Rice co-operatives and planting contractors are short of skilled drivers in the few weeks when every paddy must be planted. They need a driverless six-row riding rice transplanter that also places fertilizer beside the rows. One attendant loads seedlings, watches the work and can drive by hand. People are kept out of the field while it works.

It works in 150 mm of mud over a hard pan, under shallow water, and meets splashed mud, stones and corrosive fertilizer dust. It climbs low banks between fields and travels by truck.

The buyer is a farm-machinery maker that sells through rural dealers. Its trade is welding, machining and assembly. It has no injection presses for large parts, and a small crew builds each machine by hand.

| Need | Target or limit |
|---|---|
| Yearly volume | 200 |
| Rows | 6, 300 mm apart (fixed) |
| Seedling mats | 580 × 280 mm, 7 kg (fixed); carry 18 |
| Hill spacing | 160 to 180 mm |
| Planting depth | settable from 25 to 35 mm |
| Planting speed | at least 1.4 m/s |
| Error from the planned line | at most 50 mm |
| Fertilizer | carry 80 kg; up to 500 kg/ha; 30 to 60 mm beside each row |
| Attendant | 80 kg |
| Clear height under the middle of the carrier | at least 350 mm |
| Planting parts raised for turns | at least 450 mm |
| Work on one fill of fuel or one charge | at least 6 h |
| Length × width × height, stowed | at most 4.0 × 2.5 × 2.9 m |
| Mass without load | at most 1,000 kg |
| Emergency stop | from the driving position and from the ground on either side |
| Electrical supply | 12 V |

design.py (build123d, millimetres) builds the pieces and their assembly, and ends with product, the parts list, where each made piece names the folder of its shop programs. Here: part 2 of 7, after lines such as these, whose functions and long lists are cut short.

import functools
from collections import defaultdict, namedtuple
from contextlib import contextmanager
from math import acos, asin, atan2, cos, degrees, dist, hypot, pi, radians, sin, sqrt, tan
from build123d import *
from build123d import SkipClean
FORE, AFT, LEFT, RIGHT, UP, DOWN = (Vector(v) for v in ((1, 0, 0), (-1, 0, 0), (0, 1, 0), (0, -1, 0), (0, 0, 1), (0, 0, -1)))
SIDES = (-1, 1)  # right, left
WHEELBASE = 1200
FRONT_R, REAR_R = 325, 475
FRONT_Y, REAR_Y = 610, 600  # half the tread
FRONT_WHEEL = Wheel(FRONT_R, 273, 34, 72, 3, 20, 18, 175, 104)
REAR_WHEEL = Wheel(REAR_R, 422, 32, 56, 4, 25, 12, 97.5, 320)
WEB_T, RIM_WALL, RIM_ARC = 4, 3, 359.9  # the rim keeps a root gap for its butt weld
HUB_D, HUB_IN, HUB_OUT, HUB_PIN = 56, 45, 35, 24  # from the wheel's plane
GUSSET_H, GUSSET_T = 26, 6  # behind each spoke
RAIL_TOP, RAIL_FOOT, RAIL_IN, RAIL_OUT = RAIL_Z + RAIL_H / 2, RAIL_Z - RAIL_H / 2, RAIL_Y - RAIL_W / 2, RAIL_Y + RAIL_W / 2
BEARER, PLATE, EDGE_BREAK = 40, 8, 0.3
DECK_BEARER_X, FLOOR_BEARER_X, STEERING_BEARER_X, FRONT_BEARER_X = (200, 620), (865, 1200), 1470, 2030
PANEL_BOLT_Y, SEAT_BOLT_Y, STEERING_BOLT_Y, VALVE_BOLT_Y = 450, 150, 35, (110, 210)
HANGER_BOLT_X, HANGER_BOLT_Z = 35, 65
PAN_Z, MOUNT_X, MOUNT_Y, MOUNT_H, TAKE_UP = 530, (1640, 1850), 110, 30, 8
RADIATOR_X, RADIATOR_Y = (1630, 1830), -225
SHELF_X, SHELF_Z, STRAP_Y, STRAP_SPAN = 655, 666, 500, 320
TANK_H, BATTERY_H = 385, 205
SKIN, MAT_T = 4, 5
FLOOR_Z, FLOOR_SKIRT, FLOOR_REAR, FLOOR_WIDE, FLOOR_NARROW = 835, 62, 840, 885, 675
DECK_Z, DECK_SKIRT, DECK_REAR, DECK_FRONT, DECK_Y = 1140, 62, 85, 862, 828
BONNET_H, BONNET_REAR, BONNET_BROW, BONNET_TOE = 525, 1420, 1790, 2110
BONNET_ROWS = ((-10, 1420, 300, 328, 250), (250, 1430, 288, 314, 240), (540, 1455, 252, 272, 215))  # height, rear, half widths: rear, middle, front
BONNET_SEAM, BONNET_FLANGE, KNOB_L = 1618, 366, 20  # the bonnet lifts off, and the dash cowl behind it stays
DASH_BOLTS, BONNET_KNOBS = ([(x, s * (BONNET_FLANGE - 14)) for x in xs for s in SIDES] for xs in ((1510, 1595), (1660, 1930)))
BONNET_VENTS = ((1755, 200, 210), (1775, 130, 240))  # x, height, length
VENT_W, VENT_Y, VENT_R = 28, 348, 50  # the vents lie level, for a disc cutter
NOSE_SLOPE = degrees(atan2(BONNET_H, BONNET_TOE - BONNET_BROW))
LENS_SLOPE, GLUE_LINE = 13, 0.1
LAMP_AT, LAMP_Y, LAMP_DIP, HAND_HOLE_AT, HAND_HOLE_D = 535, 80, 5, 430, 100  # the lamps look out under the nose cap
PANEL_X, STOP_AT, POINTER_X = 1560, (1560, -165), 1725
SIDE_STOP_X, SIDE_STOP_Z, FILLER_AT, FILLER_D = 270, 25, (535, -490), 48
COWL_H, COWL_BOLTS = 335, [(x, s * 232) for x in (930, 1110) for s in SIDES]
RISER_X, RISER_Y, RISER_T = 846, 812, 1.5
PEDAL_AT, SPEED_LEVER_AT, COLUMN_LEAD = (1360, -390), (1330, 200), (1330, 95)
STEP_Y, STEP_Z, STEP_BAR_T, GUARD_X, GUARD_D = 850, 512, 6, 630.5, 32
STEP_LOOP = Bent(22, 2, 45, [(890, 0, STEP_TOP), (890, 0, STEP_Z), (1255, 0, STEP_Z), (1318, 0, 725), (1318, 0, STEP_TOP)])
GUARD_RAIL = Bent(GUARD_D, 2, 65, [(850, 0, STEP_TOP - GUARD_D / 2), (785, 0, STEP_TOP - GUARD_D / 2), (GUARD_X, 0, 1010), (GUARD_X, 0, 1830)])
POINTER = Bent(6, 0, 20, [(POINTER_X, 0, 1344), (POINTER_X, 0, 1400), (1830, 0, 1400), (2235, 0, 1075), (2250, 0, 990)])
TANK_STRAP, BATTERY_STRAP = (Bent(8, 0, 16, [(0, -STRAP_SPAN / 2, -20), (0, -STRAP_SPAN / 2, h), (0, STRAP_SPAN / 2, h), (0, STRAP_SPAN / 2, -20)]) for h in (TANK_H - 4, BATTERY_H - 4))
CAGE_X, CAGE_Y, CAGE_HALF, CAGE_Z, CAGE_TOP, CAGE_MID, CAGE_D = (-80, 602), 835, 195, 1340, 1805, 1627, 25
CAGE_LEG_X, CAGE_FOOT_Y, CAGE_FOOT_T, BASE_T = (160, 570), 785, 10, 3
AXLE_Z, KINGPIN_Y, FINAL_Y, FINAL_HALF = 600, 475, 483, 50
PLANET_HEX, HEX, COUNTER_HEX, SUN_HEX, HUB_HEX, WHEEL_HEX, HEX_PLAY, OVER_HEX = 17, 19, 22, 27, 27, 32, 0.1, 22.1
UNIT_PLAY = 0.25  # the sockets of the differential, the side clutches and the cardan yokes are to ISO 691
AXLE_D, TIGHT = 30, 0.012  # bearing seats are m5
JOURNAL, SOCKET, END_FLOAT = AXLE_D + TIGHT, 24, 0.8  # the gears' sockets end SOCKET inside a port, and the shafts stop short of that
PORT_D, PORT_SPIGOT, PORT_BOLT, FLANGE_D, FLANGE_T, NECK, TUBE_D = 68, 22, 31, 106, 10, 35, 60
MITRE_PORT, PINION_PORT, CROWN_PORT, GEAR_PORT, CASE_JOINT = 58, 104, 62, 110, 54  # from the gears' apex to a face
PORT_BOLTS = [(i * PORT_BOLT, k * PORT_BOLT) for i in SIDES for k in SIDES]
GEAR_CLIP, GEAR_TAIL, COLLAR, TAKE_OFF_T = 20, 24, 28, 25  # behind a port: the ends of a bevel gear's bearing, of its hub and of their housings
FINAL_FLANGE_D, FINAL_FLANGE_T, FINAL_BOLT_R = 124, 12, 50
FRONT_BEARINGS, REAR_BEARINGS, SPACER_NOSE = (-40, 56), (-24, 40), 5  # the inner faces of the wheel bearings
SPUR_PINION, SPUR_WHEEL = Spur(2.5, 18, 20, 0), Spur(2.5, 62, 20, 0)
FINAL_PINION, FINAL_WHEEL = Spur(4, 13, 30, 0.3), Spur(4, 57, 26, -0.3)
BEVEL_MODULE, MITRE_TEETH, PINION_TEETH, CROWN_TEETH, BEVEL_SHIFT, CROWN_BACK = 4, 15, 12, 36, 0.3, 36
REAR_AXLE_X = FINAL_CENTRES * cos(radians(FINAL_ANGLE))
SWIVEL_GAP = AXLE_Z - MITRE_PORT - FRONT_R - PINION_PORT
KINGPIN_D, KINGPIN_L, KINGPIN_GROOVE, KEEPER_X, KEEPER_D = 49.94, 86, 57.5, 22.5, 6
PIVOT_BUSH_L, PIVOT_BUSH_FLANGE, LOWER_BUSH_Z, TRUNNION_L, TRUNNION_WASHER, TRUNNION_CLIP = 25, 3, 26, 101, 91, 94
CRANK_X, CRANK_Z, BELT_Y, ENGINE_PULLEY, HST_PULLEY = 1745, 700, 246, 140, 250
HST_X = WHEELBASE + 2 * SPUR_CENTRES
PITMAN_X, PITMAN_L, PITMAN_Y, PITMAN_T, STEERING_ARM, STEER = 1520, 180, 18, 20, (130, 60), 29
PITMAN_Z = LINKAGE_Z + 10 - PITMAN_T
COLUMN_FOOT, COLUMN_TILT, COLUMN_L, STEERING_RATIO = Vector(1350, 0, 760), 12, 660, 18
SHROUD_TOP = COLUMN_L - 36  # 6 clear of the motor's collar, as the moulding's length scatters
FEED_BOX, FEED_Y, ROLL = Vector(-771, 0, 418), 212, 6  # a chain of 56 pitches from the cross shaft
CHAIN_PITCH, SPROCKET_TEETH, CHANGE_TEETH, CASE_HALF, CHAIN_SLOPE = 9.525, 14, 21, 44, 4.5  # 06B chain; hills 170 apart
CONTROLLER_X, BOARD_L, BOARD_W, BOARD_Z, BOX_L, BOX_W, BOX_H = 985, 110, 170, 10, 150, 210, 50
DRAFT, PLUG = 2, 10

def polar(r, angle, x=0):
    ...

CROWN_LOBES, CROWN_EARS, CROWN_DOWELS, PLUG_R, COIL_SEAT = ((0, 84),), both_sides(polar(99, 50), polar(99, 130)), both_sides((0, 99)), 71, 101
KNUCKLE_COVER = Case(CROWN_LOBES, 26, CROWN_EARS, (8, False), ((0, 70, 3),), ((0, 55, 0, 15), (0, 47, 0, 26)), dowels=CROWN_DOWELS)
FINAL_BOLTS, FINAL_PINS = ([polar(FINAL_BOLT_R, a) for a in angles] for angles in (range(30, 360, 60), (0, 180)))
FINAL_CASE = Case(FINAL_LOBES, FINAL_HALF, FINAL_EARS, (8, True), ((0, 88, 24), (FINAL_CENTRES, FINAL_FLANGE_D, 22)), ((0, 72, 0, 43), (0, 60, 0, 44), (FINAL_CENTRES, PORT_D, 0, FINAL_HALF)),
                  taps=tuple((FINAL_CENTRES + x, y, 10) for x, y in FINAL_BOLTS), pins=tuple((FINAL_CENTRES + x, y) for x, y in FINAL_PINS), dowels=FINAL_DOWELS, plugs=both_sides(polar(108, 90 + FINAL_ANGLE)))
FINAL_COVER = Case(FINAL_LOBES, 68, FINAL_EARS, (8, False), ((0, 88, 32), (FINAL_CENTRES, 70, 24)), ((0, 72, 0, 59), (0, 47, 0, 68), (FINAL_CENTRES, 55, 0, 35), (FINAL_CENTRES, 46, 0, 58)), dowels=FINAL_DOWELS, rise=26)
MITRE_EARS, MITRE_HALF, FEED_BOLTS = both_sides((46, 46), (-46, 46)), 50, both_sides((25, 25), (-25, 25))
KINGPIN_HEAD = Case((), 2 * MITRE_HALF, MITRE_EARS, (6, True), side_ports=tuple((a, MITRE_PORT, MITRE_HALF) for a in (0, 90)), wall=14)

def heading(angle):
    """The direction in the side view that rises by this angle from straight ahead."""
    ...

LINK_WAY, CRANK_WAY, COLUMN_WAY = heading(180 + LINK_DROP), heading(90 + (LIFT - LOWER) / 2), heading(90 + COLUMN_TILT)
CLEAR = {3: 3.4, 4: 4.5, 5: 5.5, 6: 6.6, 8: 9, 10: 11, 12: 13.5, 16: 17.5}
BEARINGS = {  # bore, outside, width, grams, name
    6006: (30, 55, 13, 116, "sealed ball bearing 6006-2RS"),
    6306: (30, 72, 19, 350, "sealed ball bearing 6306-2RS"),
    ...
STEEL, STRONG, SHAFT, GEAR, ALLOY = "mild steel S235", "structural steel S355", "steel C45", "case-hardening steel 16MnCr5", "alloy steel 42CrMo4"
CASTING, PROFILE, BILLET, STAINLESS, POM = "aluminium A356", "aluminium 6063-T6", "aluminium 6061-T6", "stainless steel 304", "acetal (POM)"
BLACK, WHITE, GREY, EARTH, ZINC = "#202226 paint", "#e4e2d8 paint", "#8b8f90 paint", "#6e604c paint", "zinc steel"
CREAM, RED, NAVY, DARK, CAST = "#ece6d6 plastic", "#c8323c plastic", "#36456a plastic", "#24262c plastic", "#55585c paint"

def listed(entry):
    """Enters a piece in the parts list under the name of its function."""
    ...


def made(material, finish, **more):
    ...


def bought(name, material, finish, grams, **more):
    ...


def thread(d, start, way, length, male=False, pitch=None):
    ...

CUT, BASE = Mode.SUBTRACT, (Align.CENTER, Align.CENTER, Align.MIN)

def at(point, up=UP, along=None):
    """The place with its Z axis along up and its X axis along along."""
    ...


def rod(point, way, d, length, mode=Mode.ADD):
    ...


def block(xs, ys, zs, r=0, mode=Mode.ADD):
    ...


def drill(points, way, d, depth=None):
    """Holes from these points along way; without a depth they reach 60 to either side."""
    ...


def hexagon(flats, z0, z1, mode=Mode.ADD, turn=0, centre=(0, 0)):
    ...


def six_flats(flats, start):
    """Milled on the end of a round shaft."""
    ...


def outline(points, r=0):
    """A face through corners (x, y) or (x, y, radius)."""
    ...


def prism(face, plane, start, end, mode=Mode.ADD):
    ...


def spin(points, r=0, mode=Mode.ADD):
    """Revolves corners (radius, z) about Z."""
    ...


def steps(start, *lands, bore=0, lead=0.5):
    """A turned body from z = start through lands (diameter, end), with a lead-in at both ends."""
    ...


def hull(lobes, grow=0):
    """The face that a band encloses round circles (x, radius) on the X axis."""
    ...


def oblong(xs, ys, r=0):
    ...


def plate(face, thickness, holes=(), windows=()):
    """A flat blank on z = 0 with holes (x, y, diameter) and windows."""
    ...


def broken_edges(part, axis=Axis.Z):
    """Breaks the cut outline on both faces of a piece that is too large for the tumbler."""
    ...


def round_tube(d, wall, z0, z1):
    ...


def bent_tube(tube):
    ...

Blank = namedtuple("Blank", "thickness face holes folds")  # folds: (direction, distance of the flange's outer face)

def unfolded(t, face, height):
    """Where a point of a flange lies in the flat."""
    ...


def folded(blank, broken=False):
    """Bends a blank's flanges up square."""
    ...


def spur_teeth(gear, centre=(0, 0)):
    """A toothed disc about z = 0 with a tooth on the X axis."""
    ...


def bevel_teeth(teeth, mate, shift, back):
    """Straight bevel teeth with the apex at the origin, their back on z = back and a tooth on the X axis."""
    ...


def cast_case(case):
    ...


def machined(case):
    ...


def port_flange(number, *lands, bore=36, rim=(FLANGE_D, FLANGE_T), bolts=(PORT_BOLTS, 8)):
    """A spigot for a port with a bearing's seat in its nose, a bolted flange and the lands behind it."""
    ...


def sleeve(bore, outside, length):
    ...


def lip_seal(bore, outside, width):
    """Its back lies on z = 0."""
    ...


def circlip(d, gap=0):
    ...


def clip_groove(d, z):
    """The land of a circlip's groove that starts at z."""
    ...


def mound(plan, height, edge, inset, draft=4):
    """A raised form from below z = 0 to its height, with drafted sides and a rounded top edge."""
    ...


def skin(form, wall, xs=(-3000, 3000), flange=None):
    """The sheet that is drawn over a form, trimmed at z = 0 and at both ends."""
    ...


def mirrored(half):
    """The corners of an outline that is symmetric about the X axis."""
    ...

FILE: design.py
@cast_case(KNUCKLE_COVER)
def make_knuckle_cover():
    with BuildPart() as piece:
        machined(KNUCKLE_COVER)
    return piece.part


@cast_case(FINAL_CASE)
def make_final_case():
    with BuildPart() as piece:
        machined(FINAL_CASE)
    return piece.part


@cast_case(FINAL_COVER)
def make_final_cover():
    with BuildPart() as piece:
        machined(FINAL_COVER)
    return piece.part


@cast_case(KINGPIN_HEAD)
def make_kingpin_head():
    with BuildPart() as piece:
        machined(KINGPIN_HEAD)
    return piece.part


@made(STEEL, CAST)
def make_mitre_cover():
    with BuildPart() as piece:
        plate(oblong((-57, 57), (-57, 57), 12), 4, [(x, y, CLEAR[6]) for x, y in MITRE_EARS])
    return piece.part


TUBE_NECK = ((TUBE_D, NECK), (TUBE_D - 8.2, NECK + 5))


@made(STRONG, BLACK)
def make_tube_flange():
    with BuildPart() as piece:
        port_flange(6006, *TUBE_NECK)
    return piece.part


@made(STRONG, BLACK)
def make_pinion_flange():
    with BuildPart() as piece:
        port_flange("DU3058", (PORT_D, COLLAR), *TUBE_NECK)
    return piece.part


@made(STRONG, BLACK)
def make_final_flange():
    with BuildPart() as piece:
        port_flange(6006, *TUBE_NECK, rim=(FINAL_FLANGE_D, FINAL_FLANGE_T), bolts=(FINAL_BOLTS, 10))
        drill(FINAL_PINS, UP, 10, FINAL_FLANGE_T)
    return piece.part


@made(STRONG, BLACK)
def make_take_off_flange():
    with BuildPart() as piece:
        port_flange("DU3058", bore=40, rim=(FLANGE_D, TAKE_OFF_T))
    return piece.part


@made(STRONG, BLACK)
def make_end_flange():
    with BuildPart() as piece:
        port_flange(6006, bore=40)
    return piece.part


@made(SHAFT, "blackened steel")
def make_kingpin():
    with BuildPart() as piece:
        half = KEEPER_D / 2 + 0.2
        port_flange("DU3058", (PORT_D, COLLAR), (KINGPIN_D, KINGPIN_GROOVE - half), (2 * (KEEPER_X - half), KINGPIN_GROOVE + half), (KINGPIN_D, KINGPIN_L), bore=24)
    return piece.part


@made(SHAFT, "blackened steel")
def make_trunnion():
    with BuildPart() as piece:
        port_flange("DU3058", (PORT_D, COLLAR), (KINGPIN_D, TRUNNION_CLIP + 0.1), clip_groove(50, TRUNNION_CLIP + 0.1), (KINGPIN_D, TRUNNION_L))
    return piece.part


@made(STRONG, BLACK, threads=[thread(6, (0, PORT_D / 2, SWIVEL_GAP - KINGPIN_GROOVE), RIGHT, 6)])
def make_swivel():
    with BuildPart() as piece:
        port_flange("DU3058", (PORT_D, SWIVEL_GAP - COLLAR - PIVOT_BUSH_FLANGE), bore=49)
        rod((0, 0, LOWER_BUSH_Z), UP, 56, 90, CUT)
        drill([(s * KEEPER_X, 0, SWIVEL_GAP - KINGPIN_GROOVE) for s in SIDES], LEFT, KEEPER_D)  # two pins pass right through the kingpin's groove
        drill([(0, PORT_D / 2, SWIVEL_GAP - KINGPIN_GROOVE)], RIGHT, 6, 8)
    return piece.part


@bought("flanged sintered bronze bush 50 x 56 x 25, flange 62 x 3", "bronze", "bronze", 100)
def make_kingpin_bush():
    with BuildPart() as piece:
        steps(0, (62, PIVOT_BUSH_FLANGE), (56, PIVOT_BUSH_L), bore=50)
    return piece.part


@bought("sintered bronze bush 50 x 56 x 25", "bronze", "bronze", 88)
def make_swivel_bush():
    with BuildPart() as piece:
        steps(0, (56, PIVOT_BUSH_L), bore=50)
    return piece.part


@listed({"bought": "ORING 62x3.5"})
def make_pivot_seal():
    with BuildPart() as piece:
        Torus(32.75, 1.75)
    return piece.part


@bought("hardened support washer DIN 988, 50 x 62 x 3", "spring steel", "blackened steel", 25)
def make_trunnion_washer():
    with BuildPart() as piece:
        sleeve(50, 62, TRUNNION_CLIP - TRUNNION_WASHER)
    return piece.part


@bought("circlip DIN 471, 50 x 2", "spring steel", "blackened steel", 10, flexible=True)
def make_trunnion_circlip():
    with BuildPart() as piece:
        circlip(50, gap=7)
    return piece.part


@bought("circlip DIN 471, 30 x 1.5", "spring steel", "blackened steel", 3.3, flexible=True)
def make_gear_circlip():
    with BuildPart() as piece:
        circlip(AXLE_D, gap=4.2)
    return piece.part


@bought("cone-headed grease nipple M6 x 16, DIN 71412", "steel", ZINC, 3.1, threads=[thread(6, (0, 0, 0), DOWN, 5.5, True)])
def make_grease_nipple():
    with BuildPart() as piece:
        spin([(0, -5.5), (3, -5.5), (3, 3), (2.2, 5), (2.2, 6.5), (3.25, 7.5), (3.25, 8.5), (2, 10.5), (0, 10.5)])
        hexagon(7, 0, 3)
    return piece.part


PLUG_THREAD = [thread(PLUG, (0, 0, 0), DOWN, 10, True)]


@bought("oil plug M10 x 10 with captive sealing washer", "steel", ZINC, 18, threads=PLUG_THREAD)
def make_oil_plug():
    with BuildPart() as piece:
        steps(-10, (PLUG, 0), (18, 2))
        hexagon(14, 2, 8)
    return piece.part


@bought("filler plug M10 x 10 with breather valve and captive sealing washer", "brass", "brass", 24, threads=PLUG_THREAD)
def make_breather_plug():
    with BuildPart() as piece:
        steps(-10, (PLUG, 0), (18, 2), (9, 11), (14, 18))
        hexagon(14, 2, 8)
    return piece.part


@bought("oil-tight cable gland M10 x 1.5 for 5 mm cable", "brass", "chrome", 14, threads=PLUG_THREAD)
def make_case_gland():
    with BuildPart() as piece:
        steps(-10, (PLUG, 0), (13, 16))
        hexagon(14, 0, 4)
        drill([(0, 0, 0)], UP, 5)
    return piece.part


TUBE_SPAN = {"Left front": KINGPIN_Y - MITRE_PORT - GEAR_PORT, "Right front": KINGPIN_Y - MITRE_PORT - CROWN_PORT, "Rear": FINAL_Y - FINAL_HALF - CROWN_PORT,
             "Propeller": WHEELBASE - REAR_AXLE_X - 2 * PINION_PORT, "Feed": FEED_Y - CASE_HALF - MITRE_PORT, "Kingpin": SWIVEL_GAP}  # from port to port


def drive_tube(name):
    round_tube(TUBE_D, 4, NECK, TUBE_SPAN[name] - NECK)


def drive_shaft(name):
    """A hexagon bar that floats between the sockets of two gears."""
    hexagon(HEX, END_FLOAT - SOCKET, TUBE_SPAN[name] + SOCKET - END_FLOAT)


@made(STRONG, BLACK)
def make_left_front_tube():
    with BuildPart() as piece:
        drive_tube("Left front")
    return piece.part


@made(STRONG, BLACK)
def make_right_front_tube():
    with BuildPart() as piece:
        drive_tube("Right front")
    return piece.part


@made(STRONG, BLACK)
def make_rear_tube():
    with BuildPart() as piece:
        drive_tube("Rear")
    return piece.part


@made(STRONG, BLACK)
def make_propeller_tube():
    with BuildPart() as piece:
        drive_tube("Propeller")
    return piece.part


@made(ALLOY, "blackened steel")
def make_left_front_shaft():
    with BuildPart() as piece:
        drive_shaft("Left front")
    return piece.part


@made(ALLOY, "blackened steel")
def make_right_front_shaft():
    with BuildPart() as piece:
        drive_shaft("Right front")
    return piece.part


@made(ALLOY, "blackened steel")
def make_rear_shaft():
    with BuildPart() as piece:
        drive_shaft("Rear")
    return piece.part


@made(ALLOY, "blackened steel")
def make_propeller_shaft():
    with BuildPart() as piece:
        drive_shaft("Propeller")
    return piece.part


@made(ALLOY, "blackened steel")
def make_kingpin_shaft():
    with BuildPart() as piece:
        drive_shaft("Kingpin")
    return piece.part


@made(STEEL, BLACK)
def make_axle_lug():
    with BuildPart() as piece:
        plate(outline([(-42, -46, 30), (42, -46, 30), (60, 88, 10), (-60, 88, 10)]), PLATE, [(0, 0, TUBE_D + 0.2), *((s * HANGER_BOLT_X, HANGER_BOLT_Z, CLEAR[12]) for s in SIDES)])
    return piece.part


def bevel_pinion(teeth, mate, shift, port, stock=0):
    """A bevel gear with a long hub, which the two rows of a port's bearing hold square."""
    shoulder = port - PORT_SPIGOT
    bevel_teeth(teeth, mate, shift, shoulder - 1)
    rod((0, 0, shoulder - 1), UP, 36 + 2 * stock, 1 + stock)
    groove = () if stock else ((JOURNAL, port + GEAR_CLIP), clip_groove(AXLE_D, port + GEAR_CLIP))
    steps(shoulder - 1, *groove, (JOURNAL + 2 * stock, port + GEAR_TAIL + stock))


def crown_wheel(stock=0):
    bevel_teeth(CROWN_TEETH, PINION_TEETH, -BEVEL_SHIFT, CROWN_BACK)
    rod((0, 0, CROWN_BACK), UP, 56, 3 + 2 * stock)
    rod((0, 0, CROWN_BACK), UP, 39, 4)  # this land meets only the inner ring of a bearing


@made(ALLOY, "steel")
def make_mitre_gear():
    with BuildPart() as piece:
        bevel_pinion(MITRE_TEETH, MITRE_TEETH, 0, MITRE_PORT)
        drill([(0, 0, 0)], UP, HEX, 100)
        hexagon(HEX + HEX_PLAY, MITRE_PORT - SOCKET, MITRE_PORT + GEAR_TAIL, CUT)
    return piece.part


@made(ALLOY, "steel")
def make_feed_mitre():
    with BuildPart() as piece:
        bevel_pinion(MITRE_TEETH, MITRE_TEETH, 0, MITRE_PORT)
        hexagon(HEX + HEX_PLAY, 0, MITRE_PORT + GEAR_TAIL, CUT)
        drill([(0, 0, MITRE_PORT - 3)], LEFT, 5)
    return piece.part


@made(ALLOY, "steel")
def make_bevel_pinion():
    with BuildPart() as piece:
        bevel_pinion(PINION_TEETH, CROWN_TEETH, BEVEL_SHIFT, PINION_PORT)
        drill([(0, 0, 0)], UP, HEX, 120)
        hexagon(HEX + HEX_PLAY, PINION_PORT - SOCKET, PINION_PORT + GEAR_TAIL, CUT)
    return piece.part


@made(ALLOY, "steel")
def make_crown_wheel():
    with BuildPart() as piece:
        crown_wheel()
        hexagon(WHEEL_HEX + HEX_PLAY, 0, 40, CUT)
    return piece.part


@made(GEAR, "steel")
def make_spur_pinion():
    with BuildPart() as piece:
        spur_teeth(SPUR_PINION)
        rod((0, 0, -22), UP, 34, 12)
        hexagon(COUNTER_HEX + HEX_PLAY, -22, 10, CUT)
        drill([(0, 0, -16)], LEFT, 5)
    return piece.part


@made(GEAR, "steel")
def make_counter_gear():
    with BuildPart() as piece:
        spur_teeth(SPUR_WHEEL)
        rod((0, 0, -14), UP, 34, 25.8)
        hexagon(COUNTER_HEX + HEX_PLAY, -14, 12, CUT)
    return piece.part


@made(GEAR, "steel")
def make_axle_gear():
    with BuildPart() as piece:
        spur_teeth(SPUR_WHEEL)
        rod((0, 0, -12), UP, 56, 24)
        hexagon(WHEEL_HEX + HEX_PLAY, -12, 12, CUT)
    return piece.part


@made(SHAFT, "steel")
def make_countershaft():
    with BuildPart() as piece:
        steps(-54, (20 + TIGHT, 102))
        hexagon(COUNTER_HEX, -40, 88)
        drill([(0, 0, 36)], LEFT, 5)
    return piece.part


@made(STEEL, "steel")
def make_gear_spacer():
    with BuildPart() as piece:
        round_tube(36, 2.5, 64.1, 87.9)
    return piece.part


def axle_unit(hex_end, port):
    """A drum with a hexagon seat for the crown wheel and a socket for a half shaft in each journal."""
    steps(-CROWN_PORT - 4, (JOURNAL, -40), (36, -38), (64, -25.5), (88, 12), (60, 28), (JOURNAL, port + 4))
    hexagon(WHEEL_HEX, 28, hex_end)
    hexagon(HEX + UNIT_PLAY, port - SOCKET, port + 4, CUT, 35)
    hexagon(HEX + UNIT_PLAY, -CROWN_PORT - 4, SOCKET - CROWN_PORT, CUT, 35)


@bought("limited-slip bevel differential, 19 mm hexagon outputs", "steel", "grey steel", 3100)
def make_differential():
    with BuildPart() as piece:
        axle_unit(64, GEAR_PORT)
    return piece.part


SIDE_CLUTCH = "twin side clutch, spring-applied teeth with two 12 V 24 W release coils, 19 mm hexagon outputs"


@bought(SIDE_CLUTCH, "steel", "grey steel", 2800)
def make_side_clutches():
    with BuildPart() as piece:
        axle_unit(40, CROWN_PORT)
    return piece.part


@bought(SIDE_CLUTCH, "steel", "grey steel", 650)
def make_side_clutch_coils():
    with BuildPart() as piece:
        steps(CASE_JOINT - COIL_SEAT, (100.04, -26), bore=PORT_D + 1)
    return piece.part


@made(GEAR, "steel")
def make_final_pinion():
    with BuildPart() as piece:
        spur_teeth(FINAL_PINION)
        steps(-35, (JOURNAL, -22), (36, FINAL_HALF - PORT_SPIGOT), (JOURNAL, FINAL_HALF + 4))
        drill([(0, 0, 0)], UP, HEX)
        hexagon(HEX + HEX_PLAY, FINAL_HALF - SOCKET, FINAL_HALF + 4, CUT)
    return piece.part


@made(GEAR, "steel")
def make_final_gear():
    with BuildPart() as piece:
        spur_teeth(FINAL_WHEEL)
        hexagon(WHEEL_HEX + HEX_PLAY, -13, 13, CUT)
    return piece.part


@made(STEEL, "steel")
def make_final_spacer():
    with BuildPart() as piece:
        round_tube(41, 1.9, FINAL_WHEEL.width / 2 + 0.1, -REAR_BEARINGS[0] - 0.1)
    return piece.part


@made(STEEL, "steel")
def make_wheel_spacer():
    with BuildPart() as piece:
        round_tube(41, 1.9, FINAL_WHEEL.width / 2 + 0.1, REAR_BEARINGS[1] - 0.1)
    return piece.part


def nosed_spacer(length):
    """A sleeve over the shaft's hexagon, with a nose at z = 0 that bears on the inner ring of a 6006."""
    steps(0, (36, 2), (42, length - 0.1), bore=AXLE_D + 0.2)
    rod((0, 0, SPACER_NOSE), UP, 37.2, length, CUT)


@made(STEEL, "steel")
def make_crown_spacer():
    with BuildPart() as piece:
        nosed_spacer(28 - FRONT_BEARINGS[0])
    return piece.part


@made(STEEL, "steel")
def make_thrust_spacer():
    with BuildPart() as piece:
        nosed_spacer(FRONT_BEARINGS[1] - 40)
    return piece.part


def wheel_shaft(start, end, tail, wheel):
    """A hexagon between two bearings, a journal for the seal, and six flats that drive the hub; the cross pin only keeps it on."""
    steps(start - tail, (JOURNAL, wheel + HUB_OUT + 3), lead=1)
    hexagon(WHEEL_HEX, start, end)
    six_flats(HUB_HEX, wheel - HUB_IN)
    drill([(0, 0, wheel + HUB_PIN)], LEFT, 10)


@made(ALLOY, "blackened steel")
def make_front_wheel_shaft():
    with BuildPart() as piece:
        wheel_shaft(FRONT_BEARINGS[0] + SPACER_NOSE, FRONT_BEARINGS[1] - SPACER_NOSE, SPACER_NOSE + BEARINGS[6006][2], FRONT_Y - KINGPIN_Y)
    return piece.part


@made(ALLOY, "blackened steel")
def make_rear_wheel_shaft():
    with BuildPart() as piece:
        wheel_shaft(*REAR_BEARINGS, BEARINGS[6306][2], REAR_Y - FINAL_Y)
    return piece.part


@bought("rotary shaft seal 30 x 47 x 7, type A, nbr", "rubber", "black rubber", 16)
def make_wheel_seal():
    with BuildPart() as piece:
        lip_seal(30, 47, 7)
    return piece.part


# ================================================================ wheels
@made(STRONG, EARTH)
def make_wheel_hub():
    with BuildPart() as piece:
        steps(-HUB_IN, (HUB_D, HUB_OUT), bore=HUB_HEX, lead=2)
        hexagon(HUB_HEX + HEX_PLAY, -HUB_IN, HUB_OUT, CUT)
        drill([(0, 0, HUB_PIN)], LEFT, 10)
    return piece.part


def spoke_ways(wheel):
    return [Vector(*polar(1, 360 * (k + 0.5) / wheel.spokes)) for k in range(wheel.spokes)]


def ring(radius, d):
    """A ring of nearly round section."""
    revolve(Plane.XZ * oblong((radius - d / 2, radius + d / 2), (-d / 2, d / 2), 0.45 * d), Axis.Z)


def in_sectors(shape, count=24, first=5):
    """The same ring, with its long faces divided at radial planes."""
    blade = Face.make_rect(900, 600, Plane.XZ.shift_origin((550, 0, 0)))
    with SkipClean():
        return Solid(Shell(shape.shell().cut(*(blade.rotate(Axis.Z, first + 360 * k / count) for k in range(count))).faces()))


def rim(wheel):
    with BuildSketch(Plane.XZ) as section:
        with Locations((wheel.rim_r, 0)):
            Circle(wheel.rim_d / 2)
            Circle(wheel.rim_d / 2 - RIM_WALL, mode=CUT)
    revolve(section.sketch, Axis.Z, RIM_ARC)
    for way in spoke_ways(wheel):
        rod(way * wheel.rim_r, -way, wheel.spoke_d, 30, CUT)


def tyre(wheel, lugs):
    """Solid rubber with lugs (section, angle)."""
    ring(wheel.rim_r, wheel.tyre_d)
    span = degrees(22 / wheel.radius)
    shapes = [(Solid.revolve((Plane.XZ * outline(section)).face(), span, Axis.Z), angle - span / 2) for section, angle in lugs]
    add([lug.rotate(Axis.Z, angle + 360 * k / wheel.lugs) for lug, angle in shapes for k in range(wheel.lugs)])


def front_tread():
    tyre(FRONT_WHEEL, [([(268, -4 * s), (FRONT_R, -4 * s), (FRONT_R, 24 * s), (304, 45 * s), (276, 45 * s)], 10 + 5 * s) for s in SIDES])


def rear_tread():
    paddle = [(408, -20), (418, -62), (452, -62), (REAR_R, -18), (REAR_R, 18), (452, 62), (418, 62), (408, 20)]
    tyre(REAR_WHEEL, [(paddle, 7.5), ([(430, -22), (REAR_R, -14), (REAR_R, 14), (430, 22)], 22.5)])


def wheel_core(wheel, mode):
    """The room that rim and spokes take in the rubber."""
    add(Solid.make_torus(wheel.rim_r, wheel.rim_d / 2, major_angle=RIM_ARC), mode=mode)
    for way in spoke_ways(wheel):
        rod(way * wheel.rim_r, -way, wheel.spoke_d, 90, mode)


def spoke(wheel, short):
    """A tube that enters the rim, its inner end hollowed to sit on the hub."""
    round_tube(wheel.spoke_d, 3, HUB_D / 2 - 4, wheel.rim_r - short)
    drill([(0, 0, 0)], FORE, HUB_D)


def gusset(wheel):
    plate(outline([(HUB_D / 2, 0), (wheel.gusset_r, 0), (wheel.gusset_r, 5), (HUB_D / 2 + 20, GUSSET_H), (HUB_D / 2, GUSSET_H)]), GUSSET_T)


@made(STEEL, BLACK)
def make_front_rim():
    with BuildPart() as piece:
        rim(FRONT_WHEEL)
        add(in_sectors(piece.part), clean=False, mode=Mode.REPLACE)
    return piece.part


@made(STEEL, EARTH)
def make_rear_rim():
    with BuildPart() as piece:
        rim(REAR_WHEEL)
        add(in_sectors(piece.part), clean=False, mode=Mode.REPLACE)
    return piece.part


@made(STEEL, BLACK)
def make_front_spoke():
    with BuildPart() as piece:
        spoke(FRONT_WHEEL, 4)
    return piece.part


@made(STEEL, EARTH)
def make_rear_spoke():
    with BuildPart() as piece:
        spoke(REAR_WHEEL, 3)
    return piece.part


@made(STEEL, BLACK)
def make_front_gusset():
    with BuildPart() as piece:
        gusset(FRONT_WHEEL)
    return piece.part


@made(STEEL, EARTH)
def make_rear_gusset():
    with BuildPart() as piece:
        gusset(REAR_WHEEL)
    return piece.part


@made(STEEL, BLACK)
def make_front_web():
    with BuildPart() as piece:
        plate(hull([(0, 108)]), WEB_T, [(0, 0, HUB_D + 0.2)])
    return piece.part


@made(STEEL, EARTH)
def make_rear_web():
    with BuildPart() as piece:
        with BuildSketch():
            with BuildLine():
                for a in range(45, 360, 90):
                    Line(polar(345, a - 3), polar(345, a + 3))
                    ThreePointArc(polar(345, a + 3), polar(178, a + 45), polar(345, a + 87))
            make_face()
            Circle(HUB_D / 2 + 0.1, mode=CUT)
        extrude(amount=WEB_T, dir=UP)
        broken_edges(piece)
    return piece.part


@made("rubber NR", "#2a2b30 rubber")
def make_front_tyre():
    with BuildPart() as piece:
        front_tread()
        wheel_core(FRONT_WHEEL, CUT)
        add(in_sectors(piece.part), clean=False, mode=Mode.REPLACE)
    return piece.part


@made("rubber NR", "#3d362e rubber")
def make_rear_tyre():
    with BuildPart() as piece:
        rear_tread()
        wheel_core(REAR_WHEEL, CUT)
        add(in_sectors(piece.part), clean=False, mode=Mode.REPLACE)
    return piece.part


# ================================================================ engine and its supply
ENGINE = "three-cylinder water-cooled diesel engine 903 cc, 15.4 kW at 3200 rpm, with starter, 12 V 40 A alternator, air cleaner and silencer"
HST = "hydrostatic variable gearbox 21 cc with oil tank, gear pump, spring-applied brake and 12 V CAN swash-plate actuator"
ENGINE_FOOT = PAN_Z + 4 + MOUNT_H - CRANK_Z


def keyed_end(start):
    """A 25 mm shaft end with its 8 mm key and a tapped centre, for a pulley."""
    rod((0, 0, start), UP, 24.96, BELT_Y + 8 - start)
    block((10, 15.5), (-4, 4), (BELT_Y - 12, BELT_Y + 8))
    drill([(0, 0, BELT_Y + 8)], DOWN, 10, 25)


def pulley(d):
    r = d / 2
    spin([(5.5, 14), (r + 4, 14), (r + 4, 8.5), (r - 11, 3), (r - 11, -3), (r + 4, -8.5), (r + 4, -14), (12.5, -14), (12.5, 8), (5.5, 8)])
    block((10, 15.8), (-4.02, 4.02), (-14, 8), mode=CUT)


@bought(ENGINE, "cast iron", "#4a4d50 paint", 84000)
def make_engine():
    with BuildPart() as piece:
        block((-105, 105), (-150, 160), (-70, 250), 18)  # crankcase and cylinders
        block((-62, 62), (-140, 140), (-150, -50), 14)  # sump
        block((-85, 85), (-145, 150), (240, 330), 10)  # head
        block((-58, 58), (-135, 140), (320, 385), 22)  # rocker cover
        rod((0, 60, 380), UP, 40, 20)  # oil filler
        rod((0, 150, 0), LEFT, 270, 72)  # flywheel housing
        rod((0, -140, 0), RIGHT, 110, 40)  # front pulley
        rod((0, -140, 190), RIGHT, 90, 45)  # water pump
        rod((-135, 20, 70), LEFT, 80, 140)  # starter
        rod((100, -20, 60), FORE, 75, 85)  # oil filter
        for y in (-90, 0, 90):
            rod((-70, y, 320), UP, 16, 45)  # injectors
        for x in MOUNT_X:
            for s in SIDES:
                block((x - CRANK_X - 45, x - CRANK_X + 45), (s * MOUNT_Y - 25, s * MOUNT_Y + 25), (ENGINE_FOOT, ENGINE_FOOT + 10))
                drill([(x - CRANK_X, s * MOUNT_Y, ENGINE_FOOT)], UP, CLEAR[10], 10)
        drill([(0, 222, 0)], RIGHT, 25.04, 30)
        drill([(0, 200, 0)], RIGHT, 232, 30.4)
    return piece.part


@bought(ENGINE, "steel", "steel", 12000, threads=[thread(10, (0, 0, BELT_Y + 8), DOWN, 25)])
def make_crankshaft():
    with BuildPart() as piece:
        rod((0, 0, 169.8), UP, 230, 30)  # flywheel
        keyed_end(199)
    return piece.part


@bought(ENGINE, "aluminium", "aluminium", 3200)
def make_alternator():
    with BuildPart() as piece:
        rod((162, -150, 170), LEFT, 108, 120)
        fillet(piece.edges().filter_by(GeomType.CIRCLE), 12)
        block((105, 125), (-125, -55), (150, 190))
    return piece.part


@bought(ENGINE, "PP", DARK, 1200)
def make_air_cleaner():
    with BuildPart() as piece:
        rod((-130, -120, 440), LEFT, 120, 250)
        fillet(piece.edges().filter_by(GeomType.CIRCLE), 15)
        block((-130, -85), (20, 65), (265, 400))
    return piece.part


@bought(ENGINE, "steel", "grey steel", 4200)
def make_silencer():
    with BuildPart() as piece:
        rod((168, 0, 180), LEFT, 110, 215)
        fillet(piece.edges().filter_by(GeomType.CIRCLE), 15)
        block((105, 125), (40, 120), (160, 200))
        rod((185, 185, 150), DOWN, 34, 290)
    return piece.part


@bought("rubber buffer mount 50 x 30 M10, two studs 25 mm", "steel", "black rubber", 150, threads=[thread(10, (0, 0, 0), DOWN, 25, True), thread(10, (0, 0, MOUNT_H), UP, 25, True)])
def make_engine_mount():
    with BuildPart() as piece:
        steps(-25, (10, 0), (50, MOUNT_H), (10, MOUNT_H + 25))
    return piece.part


@bought("radiator 280 x 480 with 12 V 80 W fan", "aluminium", BLACK, 6500, threads=[thread(8, (x, 0, 0), UP, 20) for x in RADIATOR_X])
def make_radiator():
    with BuildPart() as piece:
        x0, x1 = RADIATOR_X[0] - 40, RADIATOR_X[1] + 40
        block((x0, x1), (-24, 24), (0, 50), 8)
        block((x0 + 4, x1 - 4), (-16, 16), (45, 455))
        block((x0, x1), (-24, 24), (450, 500), 8)
        rod(((x0 + x1) / 2, 0, 330), LEFT, 230, 36)  # fan cowl
        rod(((x0 + x1) / 2, 0, 495), UP, 40, 25)  # cap
        drill([(x, 0, 0) for x in RADIATOR_X], UP, 8, 20)
    return piece.part


@bought(HST, "aluminium", "aluminium", 13500)
def make_hydrostatic_unit():
    with BuildPart() as piece:
        block((-62, 75), (-70, 70), (GEAR_PORT, 228), 12)
        rod((0, 0, GEAR_PORT - 10), UP, PORT_D - 0.06, 10)
        block((70, 90), (-40, 40), (135, 215), 6)  # gear pump
        rod((-35, -92, 125), UP, 56, 95)  # swash-plate actuator
        drill([(x, y, GEAR_PORT) for x, y in PORT_BOLTS], UP, CLEAR[8], 70)
        drill([(x, y, GEAR_PORT + 68) for x, y in PORT_BOLTS], UP, 15, 70)
        drill([(0, 0, 90)], UP, 25.04, 140)
        drill([(0, 0, 139.8)], UP, 60.4, 60.4)
    return piece.part


@bought(HST, "steel", "steel", 1200, threads=[thread(10, (0, 0, BELT_Y + 8), DOWN, 25)])
def make_pump_shaft():
    with BuildPart() as piece:
        rod((0, 0, 170.1), UP, 60, 29.9)
        keyed_end(199)
    return piece.part


@bought(HST, "steel", "steel", 1200)
def make_motor_shaft():
    with BuildPart() as piece:
        steps(86, (24.96, 140), (60, 169.9))
        hexagon(COUNTER_HEX, 54, 87)
        drill([(0, 0, 60)], LEFT, 5)
    return piece.part


@bought("V-belt pulley SPB 140, bore 25 with keyway", "cast iron", "grey steel", 2100)
def make_engine_pulley():
    with BuildPart() as piece:
        pulley(ENGINE_PULLEY)
    return piece.part


@bought("V-belt pulley SPB 250, bore 25 with keyway", "cast iron", "grey steel", 4900)
def make_input_pulley():
    with BuildPart() as piece:
        pulley(HST_PULLEY)
    return piece.part


@bought("cogged V-belt XPB 1340", "rubber", "black rubber", 250)
def make_drive_belt():
    with BuildPart() as piece:
        lobes = [(0, HST_PULLEY / 2), (hypot(CRANK_X - HST_X, CRANK_Z - AXLE_Z), ENGINE_PULLEY / 2)]
        prism(hull(lobes, 4), Plane.XY, -5.55, 5.55)  # rectangular section
        prism(hull(lobes, -4), Plane.XY, -6, 6, CUT)
    return piece.part


def tank_form(inset):
    with BuildPart() as form:
        with BuildSketch():
            add(outline([(-60, 0, 40), (60, 0, 40), (150, 95, 40), (150, TANK_H, 30), (50, TANK_H, 40), (0, TANK_H - 8.2, 15), (-50, TANK_H, 40), (-205, TANK_H, 30), (-205, 235, 60)]))
            if inset:
                offset(amount=-inset)
        extrude(amount=152 - inset, both=True)
        fillet(form.edges().group_by(Axis.Z)[0] + form.edges().group_by(Axis.Z)[-1], 22 - inset)
    return form.part


@made("HDPE", "#3a3d44 plastic")
def make_fuel_tank():
    with BuildPart() as piece:
        add(tank_form(0))
        add(tank_form(5), mode=CUT)
        drill([(FILLER_AT[0] - SHELF_X, TANK_H, -STRAP_Y - FILLER_AT[1])], RIGHT, FILLER_D, 10)
    return piece.part


@bought("push-in filler neck 48 x 100 with barb, nitrile seal, vented cap and suction pipe", "PA6", DARK, 160)
def make_fuel_cap():
    with BuildPart() as piece:
        steps(-12, (FILLER_D + 1.2, -5.8), (FILLER_D, 0), (FILLER_D + 6, 92), (68, 114), lead=2)  # it rises through the rear deck, beside the seat
    return piece.part


@bought("starter battery 12 V 60 Ah with 60 A main fuse", "PP", DARK, 16500)
def make_battery():
    with BuildPart() as piece:
        block((-87, 87), (4 - STRAP_SPAN / 2, STRAP_SPAN / 2 - 4), (0, BATTERY_H - 8), 14)
        for s in SIDES:
            block((s * 32 - 27.5, s * 32 + 27.5), (-100, 100), (BATTERY_H - 10, BATTERY_H))
            rod((55, s * 120, BATTERY_H - 10), UP, 18, 22)
    return piece.part


@made(STEEL, ZINC, threads=[thread(8, (0, s * STRAP_SPAN / 2, -20), UP, 30, True) for s in SIDES])
def make_tank_strap():
    with BuildPart() as piece:
        bent_tube(TANK_STRAP)
    return piece.part


@made(STEEL, ZINC, threads=[thread(8, (0, s * STRAP_SPAN / 2, -20), UP, 30, True) for s in SIDES])
def make_battery_strap():
    with BuildPart() as piece:
        bent_tube(BATTERY_STRAP)
    return piece.part


# ================================================================ steering
STEERING_GEAR = "hydraulic power steering gearbox 18:1, 450 N m"
STEERING_MOTOR = "autosteer ring motor 12 V 50 W, 10 N m, with encoder and CAN driver"
COLUMN = Plane(COLUMN_FOOT, x_dir=heading(COLUMN_TILT), z_dir=COLUMN_WAY)
ROD_END = "sealed steering ball joint M12, eye 12, 19 kN"
TIE_ROD_L = dist((WHEELBASE + STEERING_ARM[0], KINGPIN_Y + STEERING_ARM[1]), (PITMAN_X - PITMAN_L, PITMAN_Y))


def sector(radius, half_angle):
    """The plan of the toothed sector, or of the room round it."""
    return hull([(0, radius)]) & outline([(0, 0), *(polar(3 * radius, 180 + s * half_angle) for s in SIDES)])

@bought(STEERING_GEAR, "cast iron", CAST, 8500, threads=[thread(8, COLUMN.from_local_coords((0, -33, 62)), LEFT, 8), *(thread(10, (STEERING_BEARER_X, s * STEERING_BOLT_Y, RAIL_TOP), DOWN, 18) for s in SIDES)])
def make_steering_gearbox():
    with BuildPart() as piece:
        block((1300, 1560), (-55, 55), (722, RAIL_TOP), 8)
        prism(sector(166, 66), Plane((PITMAN_X + 6, 0, 0)), 746, 774)
        rod(COLUMN_FOOT, COLUMN_WAY, 66, 85)
        rod((PITMAN_X, 0, 480), UP, 50, 250)
        rod(COLUMN_FOOT + COLUMN_WAY * 40, COLUMN_WAY, 50.2, 50, CUT)
        rod(COLUMN_FOOT, COLUMN_WAY, 30.08, 50, CUT)
        rod(COLUMN_FOOT - COLUMN_WAY * 10.2, COLUMN_WAY, 40.4, 20.4, CUT)
        rod((PITMAN_X, 0, 480), UP, 30.08, 280, CUT)
        prism(sector(152, 60), Plane((PITMAN_X, 0, 0)), 753, 767, CUT)
        rod((PITMAN_X, 0, 751.8), UP, 45, 16.4, CUT)
        drill([COLUMN.from_local_coords((0, -34, 62))], LEFT, 8, 12)
        drill([(STEERING_BEARER_X, s * STEERING_BOLT_Y, RAIL_TOP) for s in SIDES], DOWN, 10, 18)
    return piece.part


@bought(STEERING_GEAR, "steel", "steel", 400)
def make_steering_input():
    with BuildPart() as piece:
        steps(-10, (40, 10), (30, 70))
        hexagon(HEX + HEX_PLAY, 40, 70, CUT)
    return piece.part


@bought(STEERING_GEAR, "steel", "steel", 2100, threads=[thread(16, (0, 0, PITMAN_Z), DOWN, 25, True)])
def make_steering_output():
    with BuildPart() as piece:
        steps(PITMAN_Z - 25, (16, PITMAN_Z + PITMAN_T), (38, PITMAN_Z + PITMAN_T + 10), (30, 752), (44, 768))
        hexagon(HUB_HEX, PITMAN_Z + 0.5, PITMAN_Z + PITMAN_T)
        prism(sector(148, STEER), Plane.XY, 754, 766)
    return piece.part


@made(STRONG, BLACK)
def make_pitman_arm():
    with BuildPart() as piece:
        plate(outline([(28, -26, 20), (28, 26, 20), (-PITMAN_L - 18, 38, 16), (-PITMAN_L - 18, -38, 16)]), PITMAN_T, [(-PITMAN_L, s * PITMAN_Y, 12.2) for s in SIDES])
        hexagon(HUB_HEX + 0.3, 0, PITMAN_T, CUT)
    return piece.part


@made(STRONG, BLACK)
def make_steering_arm():
    with BuildPart() as piece:
        x, y = STEERING_ARM
        plate(outline([(-48, -48), (48, -48), (x + 28, y - 6), (x + 4, y + 24), (-48, 48)], 14), 10, [(0, 0, PORT_D + 0.5), (x, y, 12.2), *((u, v, CLEAR[8]) for u, v in PORT_BOLTS)])
    return piece.part


@made(SHAFT, ZINC, threads=[thread(12, (0, 0, 30), UP, 35, True), thread(12, (0, 0, TIE_ROD_L - 30), DOWN, 35, True)])
def make_tie_rod():
    with BuildPart() as piece:
        rod((0, 0, 30), UP, 12, TIE_ROD_L - 60)
    return piece.part


@bought(ROD_END, "steel", ZINC, 81, threads=[thread(12, (50, 0, 0), AFT, 22)])
def make_rod_end():
    with BuildPart() as piece:
        Cylinder(15, 12)
        block((10, 20), (-7, 7), (-5, 5))
        rod((17, 0, 0), FORE, 19, 33)
        Sphere(11.15, mode=CUT)
        drill([(50, 0, 0)], AFT, 12, 22)
    return piece.part


@bought(ROD_END, "steel", "chrome", 26)
def make_rod_end_ball():
    with BuildPart() as piece:
        Sphere(11.1)
        Box(30, 30, 16, mode=Mode.INTERSECT)
        drill([(0, 0, 0)], UP, 12.02)
    return piece.part


@bought("large washer 17 x 50 x 3", "steel", ZINC, 41)
def make_pitman_washer():
    with BuildPart() as piece:
        round_tube(50, 16.5, 0, 3)
    return piece.part


@listed({"bought": "ISO7089 M12"})
def make_rod_end_washer():
    with BuildPart() as piece:
        round_tube(24, 5.5, 0, 2.5)
    return piece.part


@made(STEEL, BLACK)
def make_column_tube():
    with BuildPart() as piece:
        round_tube(50, 2, 40, COLUMN_L)
    return piece.part


@made(SHAFT, ZINC)
def make_column_shaft():
    with BuildPart() as piece:
        hexagon(HEX, 40.2, COLUMN_L + 39.8)
    return piece.part


def shroud_form(inset):
    with BuildPart() as form:
        spin([(0, 85 + inset), (58 - inset, 85 + inset, 14 - inset), (62 - inset, 330, 200), (86 - inset, 450, 120), (82 - inset, SHROUD_TOP - inset, 30 - inset), (0, SHROUD_TOP - inset)])
    return form.part


@made("HDPE", "#262c3c plastic")
def make_column_shroud():
    with BuildPart() as piece:
        add(shroud_form(0))
        add(shroud_form(3), mode=CUT)
        drill([(0, 0, 0)], UP, 49.95, COLUMN_L)
    return piece.part


@bought(STEERING_MOTOR, "aluminium", BLACK, 3400, threads=[thread(8, (0, -33, -15), LEFT, 8)])
def make_steering_stator():
    with BuildPart() as piece:
        spin([(25.1, -30), (33, -30), (33, 0), (88, 0, 12), (88, 62, 8), (20.04, 62), (20.04, 50.2), (60.5, 50.2), (60.5, 9.8), (15, 9.8), (15, 0), (25.1, 0)])
        drill([(0, -34, -15)], LEFT, 8, 12)
    return piece.part


@bought(STEERING_MOTOR, "steel", "steel", 1600, threads=[thread(12, (0, 0, 84), UP, 16, True)])
def make_steering_rotor():
    with BuildPart() as piece:
        steps(10, (120, 50), (40, 64), (12, 100))
        hexagon(HEX, 64, 83.5)
        hexagon(HEX + HEX_PLAY, 10, 40, CUT)
    return piece.part


@bought("three-spoke steering wheel 360 mm", "PP", DARK, 1400)
def make_steering_wheel():
    with BuildPart() as piece:
        spin([(152, 31), (180, 31), (180, 59), (152, 59)], 13)
        rod((0, 0, 0), UP, 90, 20)
        for a in (60, 180, 300):
            way = Vector(*polar(130, a), 34)
            add(Solid.make_cylinder(10, way.length, Plane((*polar(36, a), 11), z_dir=way)))
        hexagon(HEX + HEX_PLAY, 0, 20, CUT)
    return piece.part


# ================================================================ floor, covers and seat
def floor_form(inset):
    return mound(outline(mirrored([(FLOOR_REAR - 60, FLOOR_WIDE), (1350, FLOOR_WIDE), (1480, FLOOR_NARROW), (FRONT_BEARER_X + 60, FLOOR_NARROW)]), 40), FLOOR_SKIRT, 12, inset)


def floor_windows():
    """The engine bay, the column's way, the loom's way and the slots that shed mud."""
    slots = [oblong((x, x + 125), (s * y - 11, s * y + 11), 10) for x in (905, 1045) for y in (690, 740, 790) for s in SIDES]
    slots += [oblong((x, x + 170), (s * y - 11, s * y + 11), 10) for x in (1590, 1790) for y in (440, 500, 560) for s in SIDES]
    return [oblong((1452, 2005), (-272, 272), 40), oblong((1270, 1385), (-55, 55), 40), oblong((CONTROLLER_X - 55, CONTROLLER_X + 55), (135, 185), 8), *slots]


CONTROL_BOLTS = [(x + d, y) for x, y in (PEDAL_AT, SPEED_LEVER_AT) for d in (-30, 30)] + [(CONTROLLER_X + 30, s * (BOX_W / 2 + 12)) for s in SIDES]


@made("ASA", CREAM)
def make_floor():
    with BuildPart() as piece:
        skin(floor_form, SKIN, (FLOOR_REAR, FRONT_BEARER_X - 1))
        extrude([w.face() for w in floor_windows()], 100, dir=UP, mode=CUT)
        bolts = [(x, s * y) for x in FLOOR_BEARER_X for y in (PANEL_BOLT_Y, STEP_Y) for s in SIDES] + [(FRONT_BEARER_X - 20, s * PANEL_BOLT_Y) for s in SIDES]
        drill(bolts + DASH_BOLTS + COWL_BOLTS + CONTROL_BOLTS, UP, CLEAR[8], 100)
        drill(BONNET_KNOBS, UP, 11, 100)
        drill([PEDAL_AT, SPEED_LEVER_AT, COLUMN_LEAD], UP, 16, 100)
    return piece.part


def bumper_form(inset):
    side = [(FRONT_BEARER_X - 90, FLOOR_NARROW + 6, 45), (2150, FLOOR_NARROW + 6, 70)]
    plan = outline([*((x, -y, r) for x, y, r in side), (2185, 0, 3000), *side[::-1]])
    return mound(plan, 140, 22, inset)


@made("ASA", CREAM)
def make_bumper():
    with BuildPart() as piece:
        skin(bumper_form, SKIN, (FRONT_BEARER_X + 1, 3000))
        drill([(FRONT_BEARER_X + 20, s * PANEL_BOLT_Y) for s in SIDES], UP, CLEAR[8], 200)
    return piece.part


def deck_form(inset):
    return mound(oblong((DECK_REAR - 60, DECK_FRONT), (-DECK_Y, DECK_Y), 20), DECK_SKIRT, 12, inset)


def side_stop(s):
    """The seat of a stop button on the deck's skirt, which a person on the ground can reach."""
    return at((SIDE_STOP_X, s * (DECK_Y - SIDE_STOP_Z * tan(radians(4))), SIDE_STOP_Z), (LEFT * s).rotate(Axis.X, 4 * s))


@made("ASA", CREAM)
def make_rear_deck():
    with BuildPart() as piece:
        skin(deck_form, SKIN, (DECK_REAR, 3000))
        drill([(x, s * y) for x in DECK_BEARER_X for y in (PANEL_BOLT_Y, CAGE_FOOT_Y) for s in SIDES] + [(DECK_BEARER_X[1], s * SEAT_BOLT_Y) for s in SIDES], UP, CLEAR[8], 100)
        drill([FILLER_AT], UP, FILLER_D + 12, 100)
        for seat in (Plane(side_stop(s)).offset(1) for s in SIDES):
            drill([seat.origin], -seat.z_dir, 22.3, 8)
    return piece.part


def riser_blank():
    """An angle that stands on the floor and carries the front edge of the rear deck."""
    half = (DECK_Z - SKIN - FLOOR_Z) / 2
    foot = unfolded(RISER_T, half, 36)
    holes = [(unfolded(RISER_T, half, FLOOR_BEARER_X[0] - RISER_X), s * PANEL_BOLT_Y, CLEAR[8]) for s in SIDES]
    return Blank(RISER_T, oblong((-half, foot), (-RISER_Y, RISER_Y), 8), holes, [(FORE, half)])


@made(STEEL, WHITE)
def make_riser():
    with BuildPart() as piece:
        folded(riser_blank(), broken=True)
    return piece.part


@bought("rubber grommet 8 x 16 for a 4 mm panel", "rubber", "black rubber", 3)
def make_grommet():
    with BuildPart() as piece:
        steps(-SKIN - 3, (17.6, -SKIN), (16, 0), (22, 3), bore=8, lead=1)
    return piece.part


@made("rubber EPDM", "#b8323a rubber")
def make_floor_mat():
    with BuildPart() as piece:
        plate(oblong((888, 1275), (-190, 190), 20), MAT_T, [(FLOOR_BEARER_X[1], 0, CLEAR[8])])
    return piece.part


@made("rubber EPDM", "#b8323a rubber")
def make_deck_mat():
    with BuildPart() as piece:
        plate(oblong((660, 845), (-275, 275), 20), 2 * MAT_T)
    return piece.part


@made("rubber EPDM", "#b8323a rubber")
def make_riser_mat():
    with BuildPart() as piece:
        plate(oblong((-105, 105), (-265, 265), 20), MAT_T)
    return piece.part


def cowl_form(inset):
    with BuildPart() as form:
        for z, rear, front, half in ((-10, 890, 1150, 212), (COWL_H - inset, 900, 985, 180)):
            with BuildSketch(Plane.XY.offset(z)):
                add(oblong((rear - 90, front - 1.1 * inset + (0.48 * inset if z > 0 else 0)), (inset - half, half - inset), 50 - inset))
        loft(ruled=True)
        fillet(form.edges().group_by(Axis.Z)[-1], 28 - inset)
    return form.part


@made("ASA", "#c9cdd0 plastic")
def make_seat_cowl():
    with BuildPart() as piece:
        skin(cowl_form, 3, (886, 3000), ((886, 1165), (-250, 250)))
        drill(COWL_BOLTS, UP, CLEAR[8], 3)
    return piece.part


NOSE = Plane((BONNET_BROW, 0, BONNET_H), x_dir=heading(-NOSE_SLOPE), z_dir=heading(90 - NOSE_SLOPE))


def bonnet_form(inset):
    """Crowned flanks that draw in toward the nose, a flat top and a sloping front."""
    with BuildPart() as form:
        for z, rear, a, b, c in BONNET_ROWS:
            with BuildSketch(Plane.XY.offset(z)):
                with BuildLine():
                    for s in SIDES:
                        ThreePointArc((rear + inset, s * (a - inset)), (1700, s * (b - inset)), (BONNET_TOE + 30, s * (c - inset)))
                    Line((rear + inset, inset - a), (rear + inset, a - inset))
                    Line((BONNET_TOE + 30, inset - c), (BONNET_TOE + 30, c - inset))
                make_face()
        loft()
        split(bisect_by=NOSE.offset(-inset), keep=Keep.BOTTOM)
        split(bisect_by=Plane.XY.offset(BONNET_H - inset), keep=Keep.BOTTOM)
        fillet([e for e in form.edges() if e.center().Z > 0], 48 - inset)
        block((BONNET_REAR - 12, BONNET_TOE + 10), (-BONNET_FLANGE, BONNET_FLANGE), (-20, 3 - inset))  # flange
        fillet(form.faces().filter_by(Plane.XY).filter_by_position(Axis.Z, -1, 4)[0].inner_wires()[0].edges(), 8 + inset)
    return form.part


def bonnet_vents():
    """For each vent: the centres of its rounded ends in the plan, and its lower edge."""
    return [(x - length / 2 + 35, x + length / 2 - 35, s * VENT_Y, z - VENT_W / 2) for s in SIDES for x, z, length in BONNET_VENTS]


@made("ASA", CREAM)
def make_bonnet():
    with BuildPart() as piece:
        skin(bonnet_form, 3, (BONNET_SEAM + 1, 3000))
        for x0, x1, y, z in bonnet_vents():
            prism(hull([(x0, VENT_R), (x1, VENT_R)]), Plane((0, y, 0)), z, z + VENT_W, CUT)
        drill(BONNET_KNOBS, UP, CLEAR[8], 3)
        drill([(POINTER_X, 0, BONNET_H)], UP, CLEAR[6])
        drill([NOSE.from_local_coords((LAMP_AT, s * LAMP_Y, 0)) for s in SIDES], -NOSE.z_dir, CLEAR[10], 5)
        drill([NOSE.from_local_coords((HAND_HOLE_AT, 0, 0))], -NOSE.z_dir, HAND_HOLE_D, 5)  # a lamp is changed through here
    return piece.part


@made("ASA", CREAM)
def make_dash_cowl():
    with BuildPart() as piece:
        skin(bonnet_form, 3, (0, BONNET_SEAM - 1))
        drill(DASH_BOLTS, UP, CLEAR[8], 3)
        drill([(PANEL_X, s * 70, BONNET_H) for s in SIDES], UP, CLEAR[6])
        drill([(PANEL_X, 0, BONNET_H)], UP, 16)
        drill([(*STOP_AT, BONNET_H)], UP, 22.3)
    return piece.part


@bought("star knob 40, M8x20 stud, DIN 6336", "PA6", DARK, 30, threads=[thread(8, (0, 0, 0), DOWN, KNOB_L, True)])
def make_star_knob():
    with BuildPart() as piece:
        steps(-KNOB_L, (8, 0), (14, 13), (40, 26))
        drill([(*polar(21, 360 * k / 7), 13) for k in range(7)], UP, 10, 13)
    return piece.part


@bought("knurled press-in flange nut M8 for a 4 mm plastic panel", "steel", ZINC, 9, threads=[thread(8, (0, 0, 0), DOWN, 9)])
def make_press_nut():
    with BuildPart() as piece:
        steps(-9, (20, -SKIN), (11.04, 0), bore=8)
    return piece.part


LENS_TOP = Plane((30, 0, 16), x_dir=heading(LENS_SLOPE), z_dir=heading(90 + LENS_SLOPE))


def lens_form(inset):
    with BuildPart() as form:
        with BuildSketch(Plane.XY.offset(-30)):
            add(outline(mirrored([(40 + inset, 198 - inset, 50 - inset), (600 - inset, 204 - inset, 110 - inset)])))
        extrude(amount=220, taper=3)
        split(bisect_by=LENS_TOP.offset(-inset), keep=Keep.BOTTOM)
        fillet(form.faces().sort_by(Axis(LENS_TOP.origin, LENS_TOP.z_dir))[-1].edges(), 14 - inset)
    return form.part


@made("PC", "#2c4470 plastic")
def make_lamp_cover():
    with BuildPart() as piece:
        skin(lens_form, 3)
    return piece.part


def nose_form(inset):
    return mound(outline(mirrored([(32, 176, 55), (520, 172, 95)])), 50, 42, inset, 6)


@made("ASA", RED)
def make_nose_cap():
    with BuildPart() as piece:
        skin(nose_form, 3)
    return piece.part


@bought("LED lamp 12 V 18 W, 70 mm, on a tilting foot with an M10 stud", "aluminium", "chrome", 260, threads=[thread(10, (0, 0, 0), DOWN, 16, True)])
def make_headlamp():
    with BuildPart() as piece:
        steps(-16, (10, 0), (22, 32))
        beam = heading(NOSE_SLOPE - LAMP_DIP)
        revolve(Plane((0, 0, 24), x_dir=LEFT, z_dir=LEFT.cross(beam)) * outline([(0, 0), (18, 0), (35, 25), (35, 42, 5), (0, 45)]), Axis((0, 0, 24), beam))
    return piece.part


@made(STAINLESS, "stainless steel", threads=[thread(6, POINTER.points[0], UP, 26, True)])
def make_centre_pointer():
    with BuildPart() as piece:
        bent_tube(POINTER)
    return piece.part


@bought("instrument cluster 12 V with key switch and warning lamps", "ABS", NAVY, 600, threads=[thread(6, (0, s * 70, 0), UP, 14) for s in SIDES])
def make_instrument_panel():
    with BuildPart() as piece:
        add(mound(oblong((-55, 55), (-120, 120), 45), 42, 32, 0))
        split(bisect_by=Plane.XY)
        drill([(0, s * 70, 0) for s in SIDES], UP, 6, 14)
    return piece.part


STOP_BUTTON = "emergency stop button 22 mm, 40 mm head, twist release, 2 NC"


@bought(STOP_BUTTON, "PA6", "red plastic", 56, threads=[thread(22, (0, 0, 0), DOWN, 13, True, 1.5)])
def make_stop_button():
    with BuildPart() as piece:
        spin([(0, -47), (10, -47), (10, -13), (11, -13), (11, 0), (14.75, 0), (14.75, 20), (20, 20), (20, 39, 8), (0, 39)])
    return piece.part


@bought("fixing ring M22 x 1.5 for a stop button", "PA6", "grey plastic", 4, threads=[thread(22, (0, 0, 0), UP, 6, pitch=1.5)])
def make_stop_button_nut():
    with BuildPart() as piece:
        round_tube(29, 3.5, 0, 6)
    return piece.part


@bought("vinyl pan seat with slide base", "foam", "#26324c plastic", 9500, threads=[thread(8, (DECK_BEARER_X[1], s * SEAT_BOLT_Y, DECK_Z), UP, 20) for s in SIDES])
def make_seat():
    with BuildPart() as piece:
        for y, rise, top in ((-235, 18, 1555), (-190, 26, 1595), (-95, 2, 1606), (0, -4, 1608), (95, 2, 1606), (190, 26, 1595), (235, 18, 1555)):
            with BuildSketch(Plane.XZ.offset(-y)):
                with BuildLine():
                    Spline((545, 1190), (505, 1260), (488, 1420), (485, top - 35), (525, top), (580 + rise, top - 60), (622 + rise, 1400), (680 + rise, 1305 + rise),
                           (800, 1272 + rise), (925, 1245 + rise), (945, 1212), (915, 1190))
                    Line((915, 1190), (545, 1190))
                make_face()
        loft()
        block((560, 835), (-175, 175), (DECK_Z, 1195))
        drill([(DECK_BEARER_X[1], s * SEAT_BOLT_Y, DECK_Z) for s in SIDES], UP, 8, 20)
    return piece.part


@bought("floor pedal with Hall sensor and parking latch", "steel", BLACK, 1300, threads=[thread(8, (d, 0, 0), UP, 16) for d in (-30, 30)])
def make_brake_pedal():
    with BuildPart() as piece:
        block((-45, 45), (-35, 35), (0, 40), 6)
        prism(outline([(-20, 30), (20, 30), (-10, 130), (-66, 224), (-88, 208), (-38, 122)], 6), Plane.XZ, -8, 8)
        prism(outline([(-115, 178), (-40, 232), (-50, 246), (-125, 192)], 4), Plane.XZ, -50, 50)
        drill([(d, 0, 0) for d in (-30, 30)], UP, 8, 16)
    return piece.part


@bought("speed lever with Hall sensor and lift buttons", "steel", BLACK, 1500, threads=[thread(8, (d, 0, 0), UP, 16) for d in (-30, 30)])
def make_speed_lever():
    with BuildPart() as piece:
        block((-45, 45), (-35, 35), (0, 90), 10)
        rod((0, 0, 80), COLUMN_WAY, 16, 470)
        with Locations(Vector(0, 0, 80) + COLUMN_WAY * 485):
            Sphere(24)
        drill([(d, 0, 0) for d in (-30, 30)], UP, 8, 16)
    return piece.part


# ================================================================ steps, racks and guidance
@made(STEEL, WHITE)
def make_step_bar():
    with BuildPart() as piece:
        plate(oblong((824, 1340), (-20, 20), 6), STEP_BAR_T, [(x, 0, CLEAR[8]) for x in FLOOR_BEARER_X])
    return piece.part


@made(STEEL, WHITE)
def make_step_loop():
    with BuildPart() as piece:
        bent_tube(STEP_LOOP)
    return piece.part


@made(STEEL, WHITE)
def make_guard_rail():
    with BuildPart() as piece:
        bent_tube(GUARD_RAIL)
        drill([(GUARD_X, 0, CAGE_TOP)], FORE, CLEAR[8])
    return piece.part
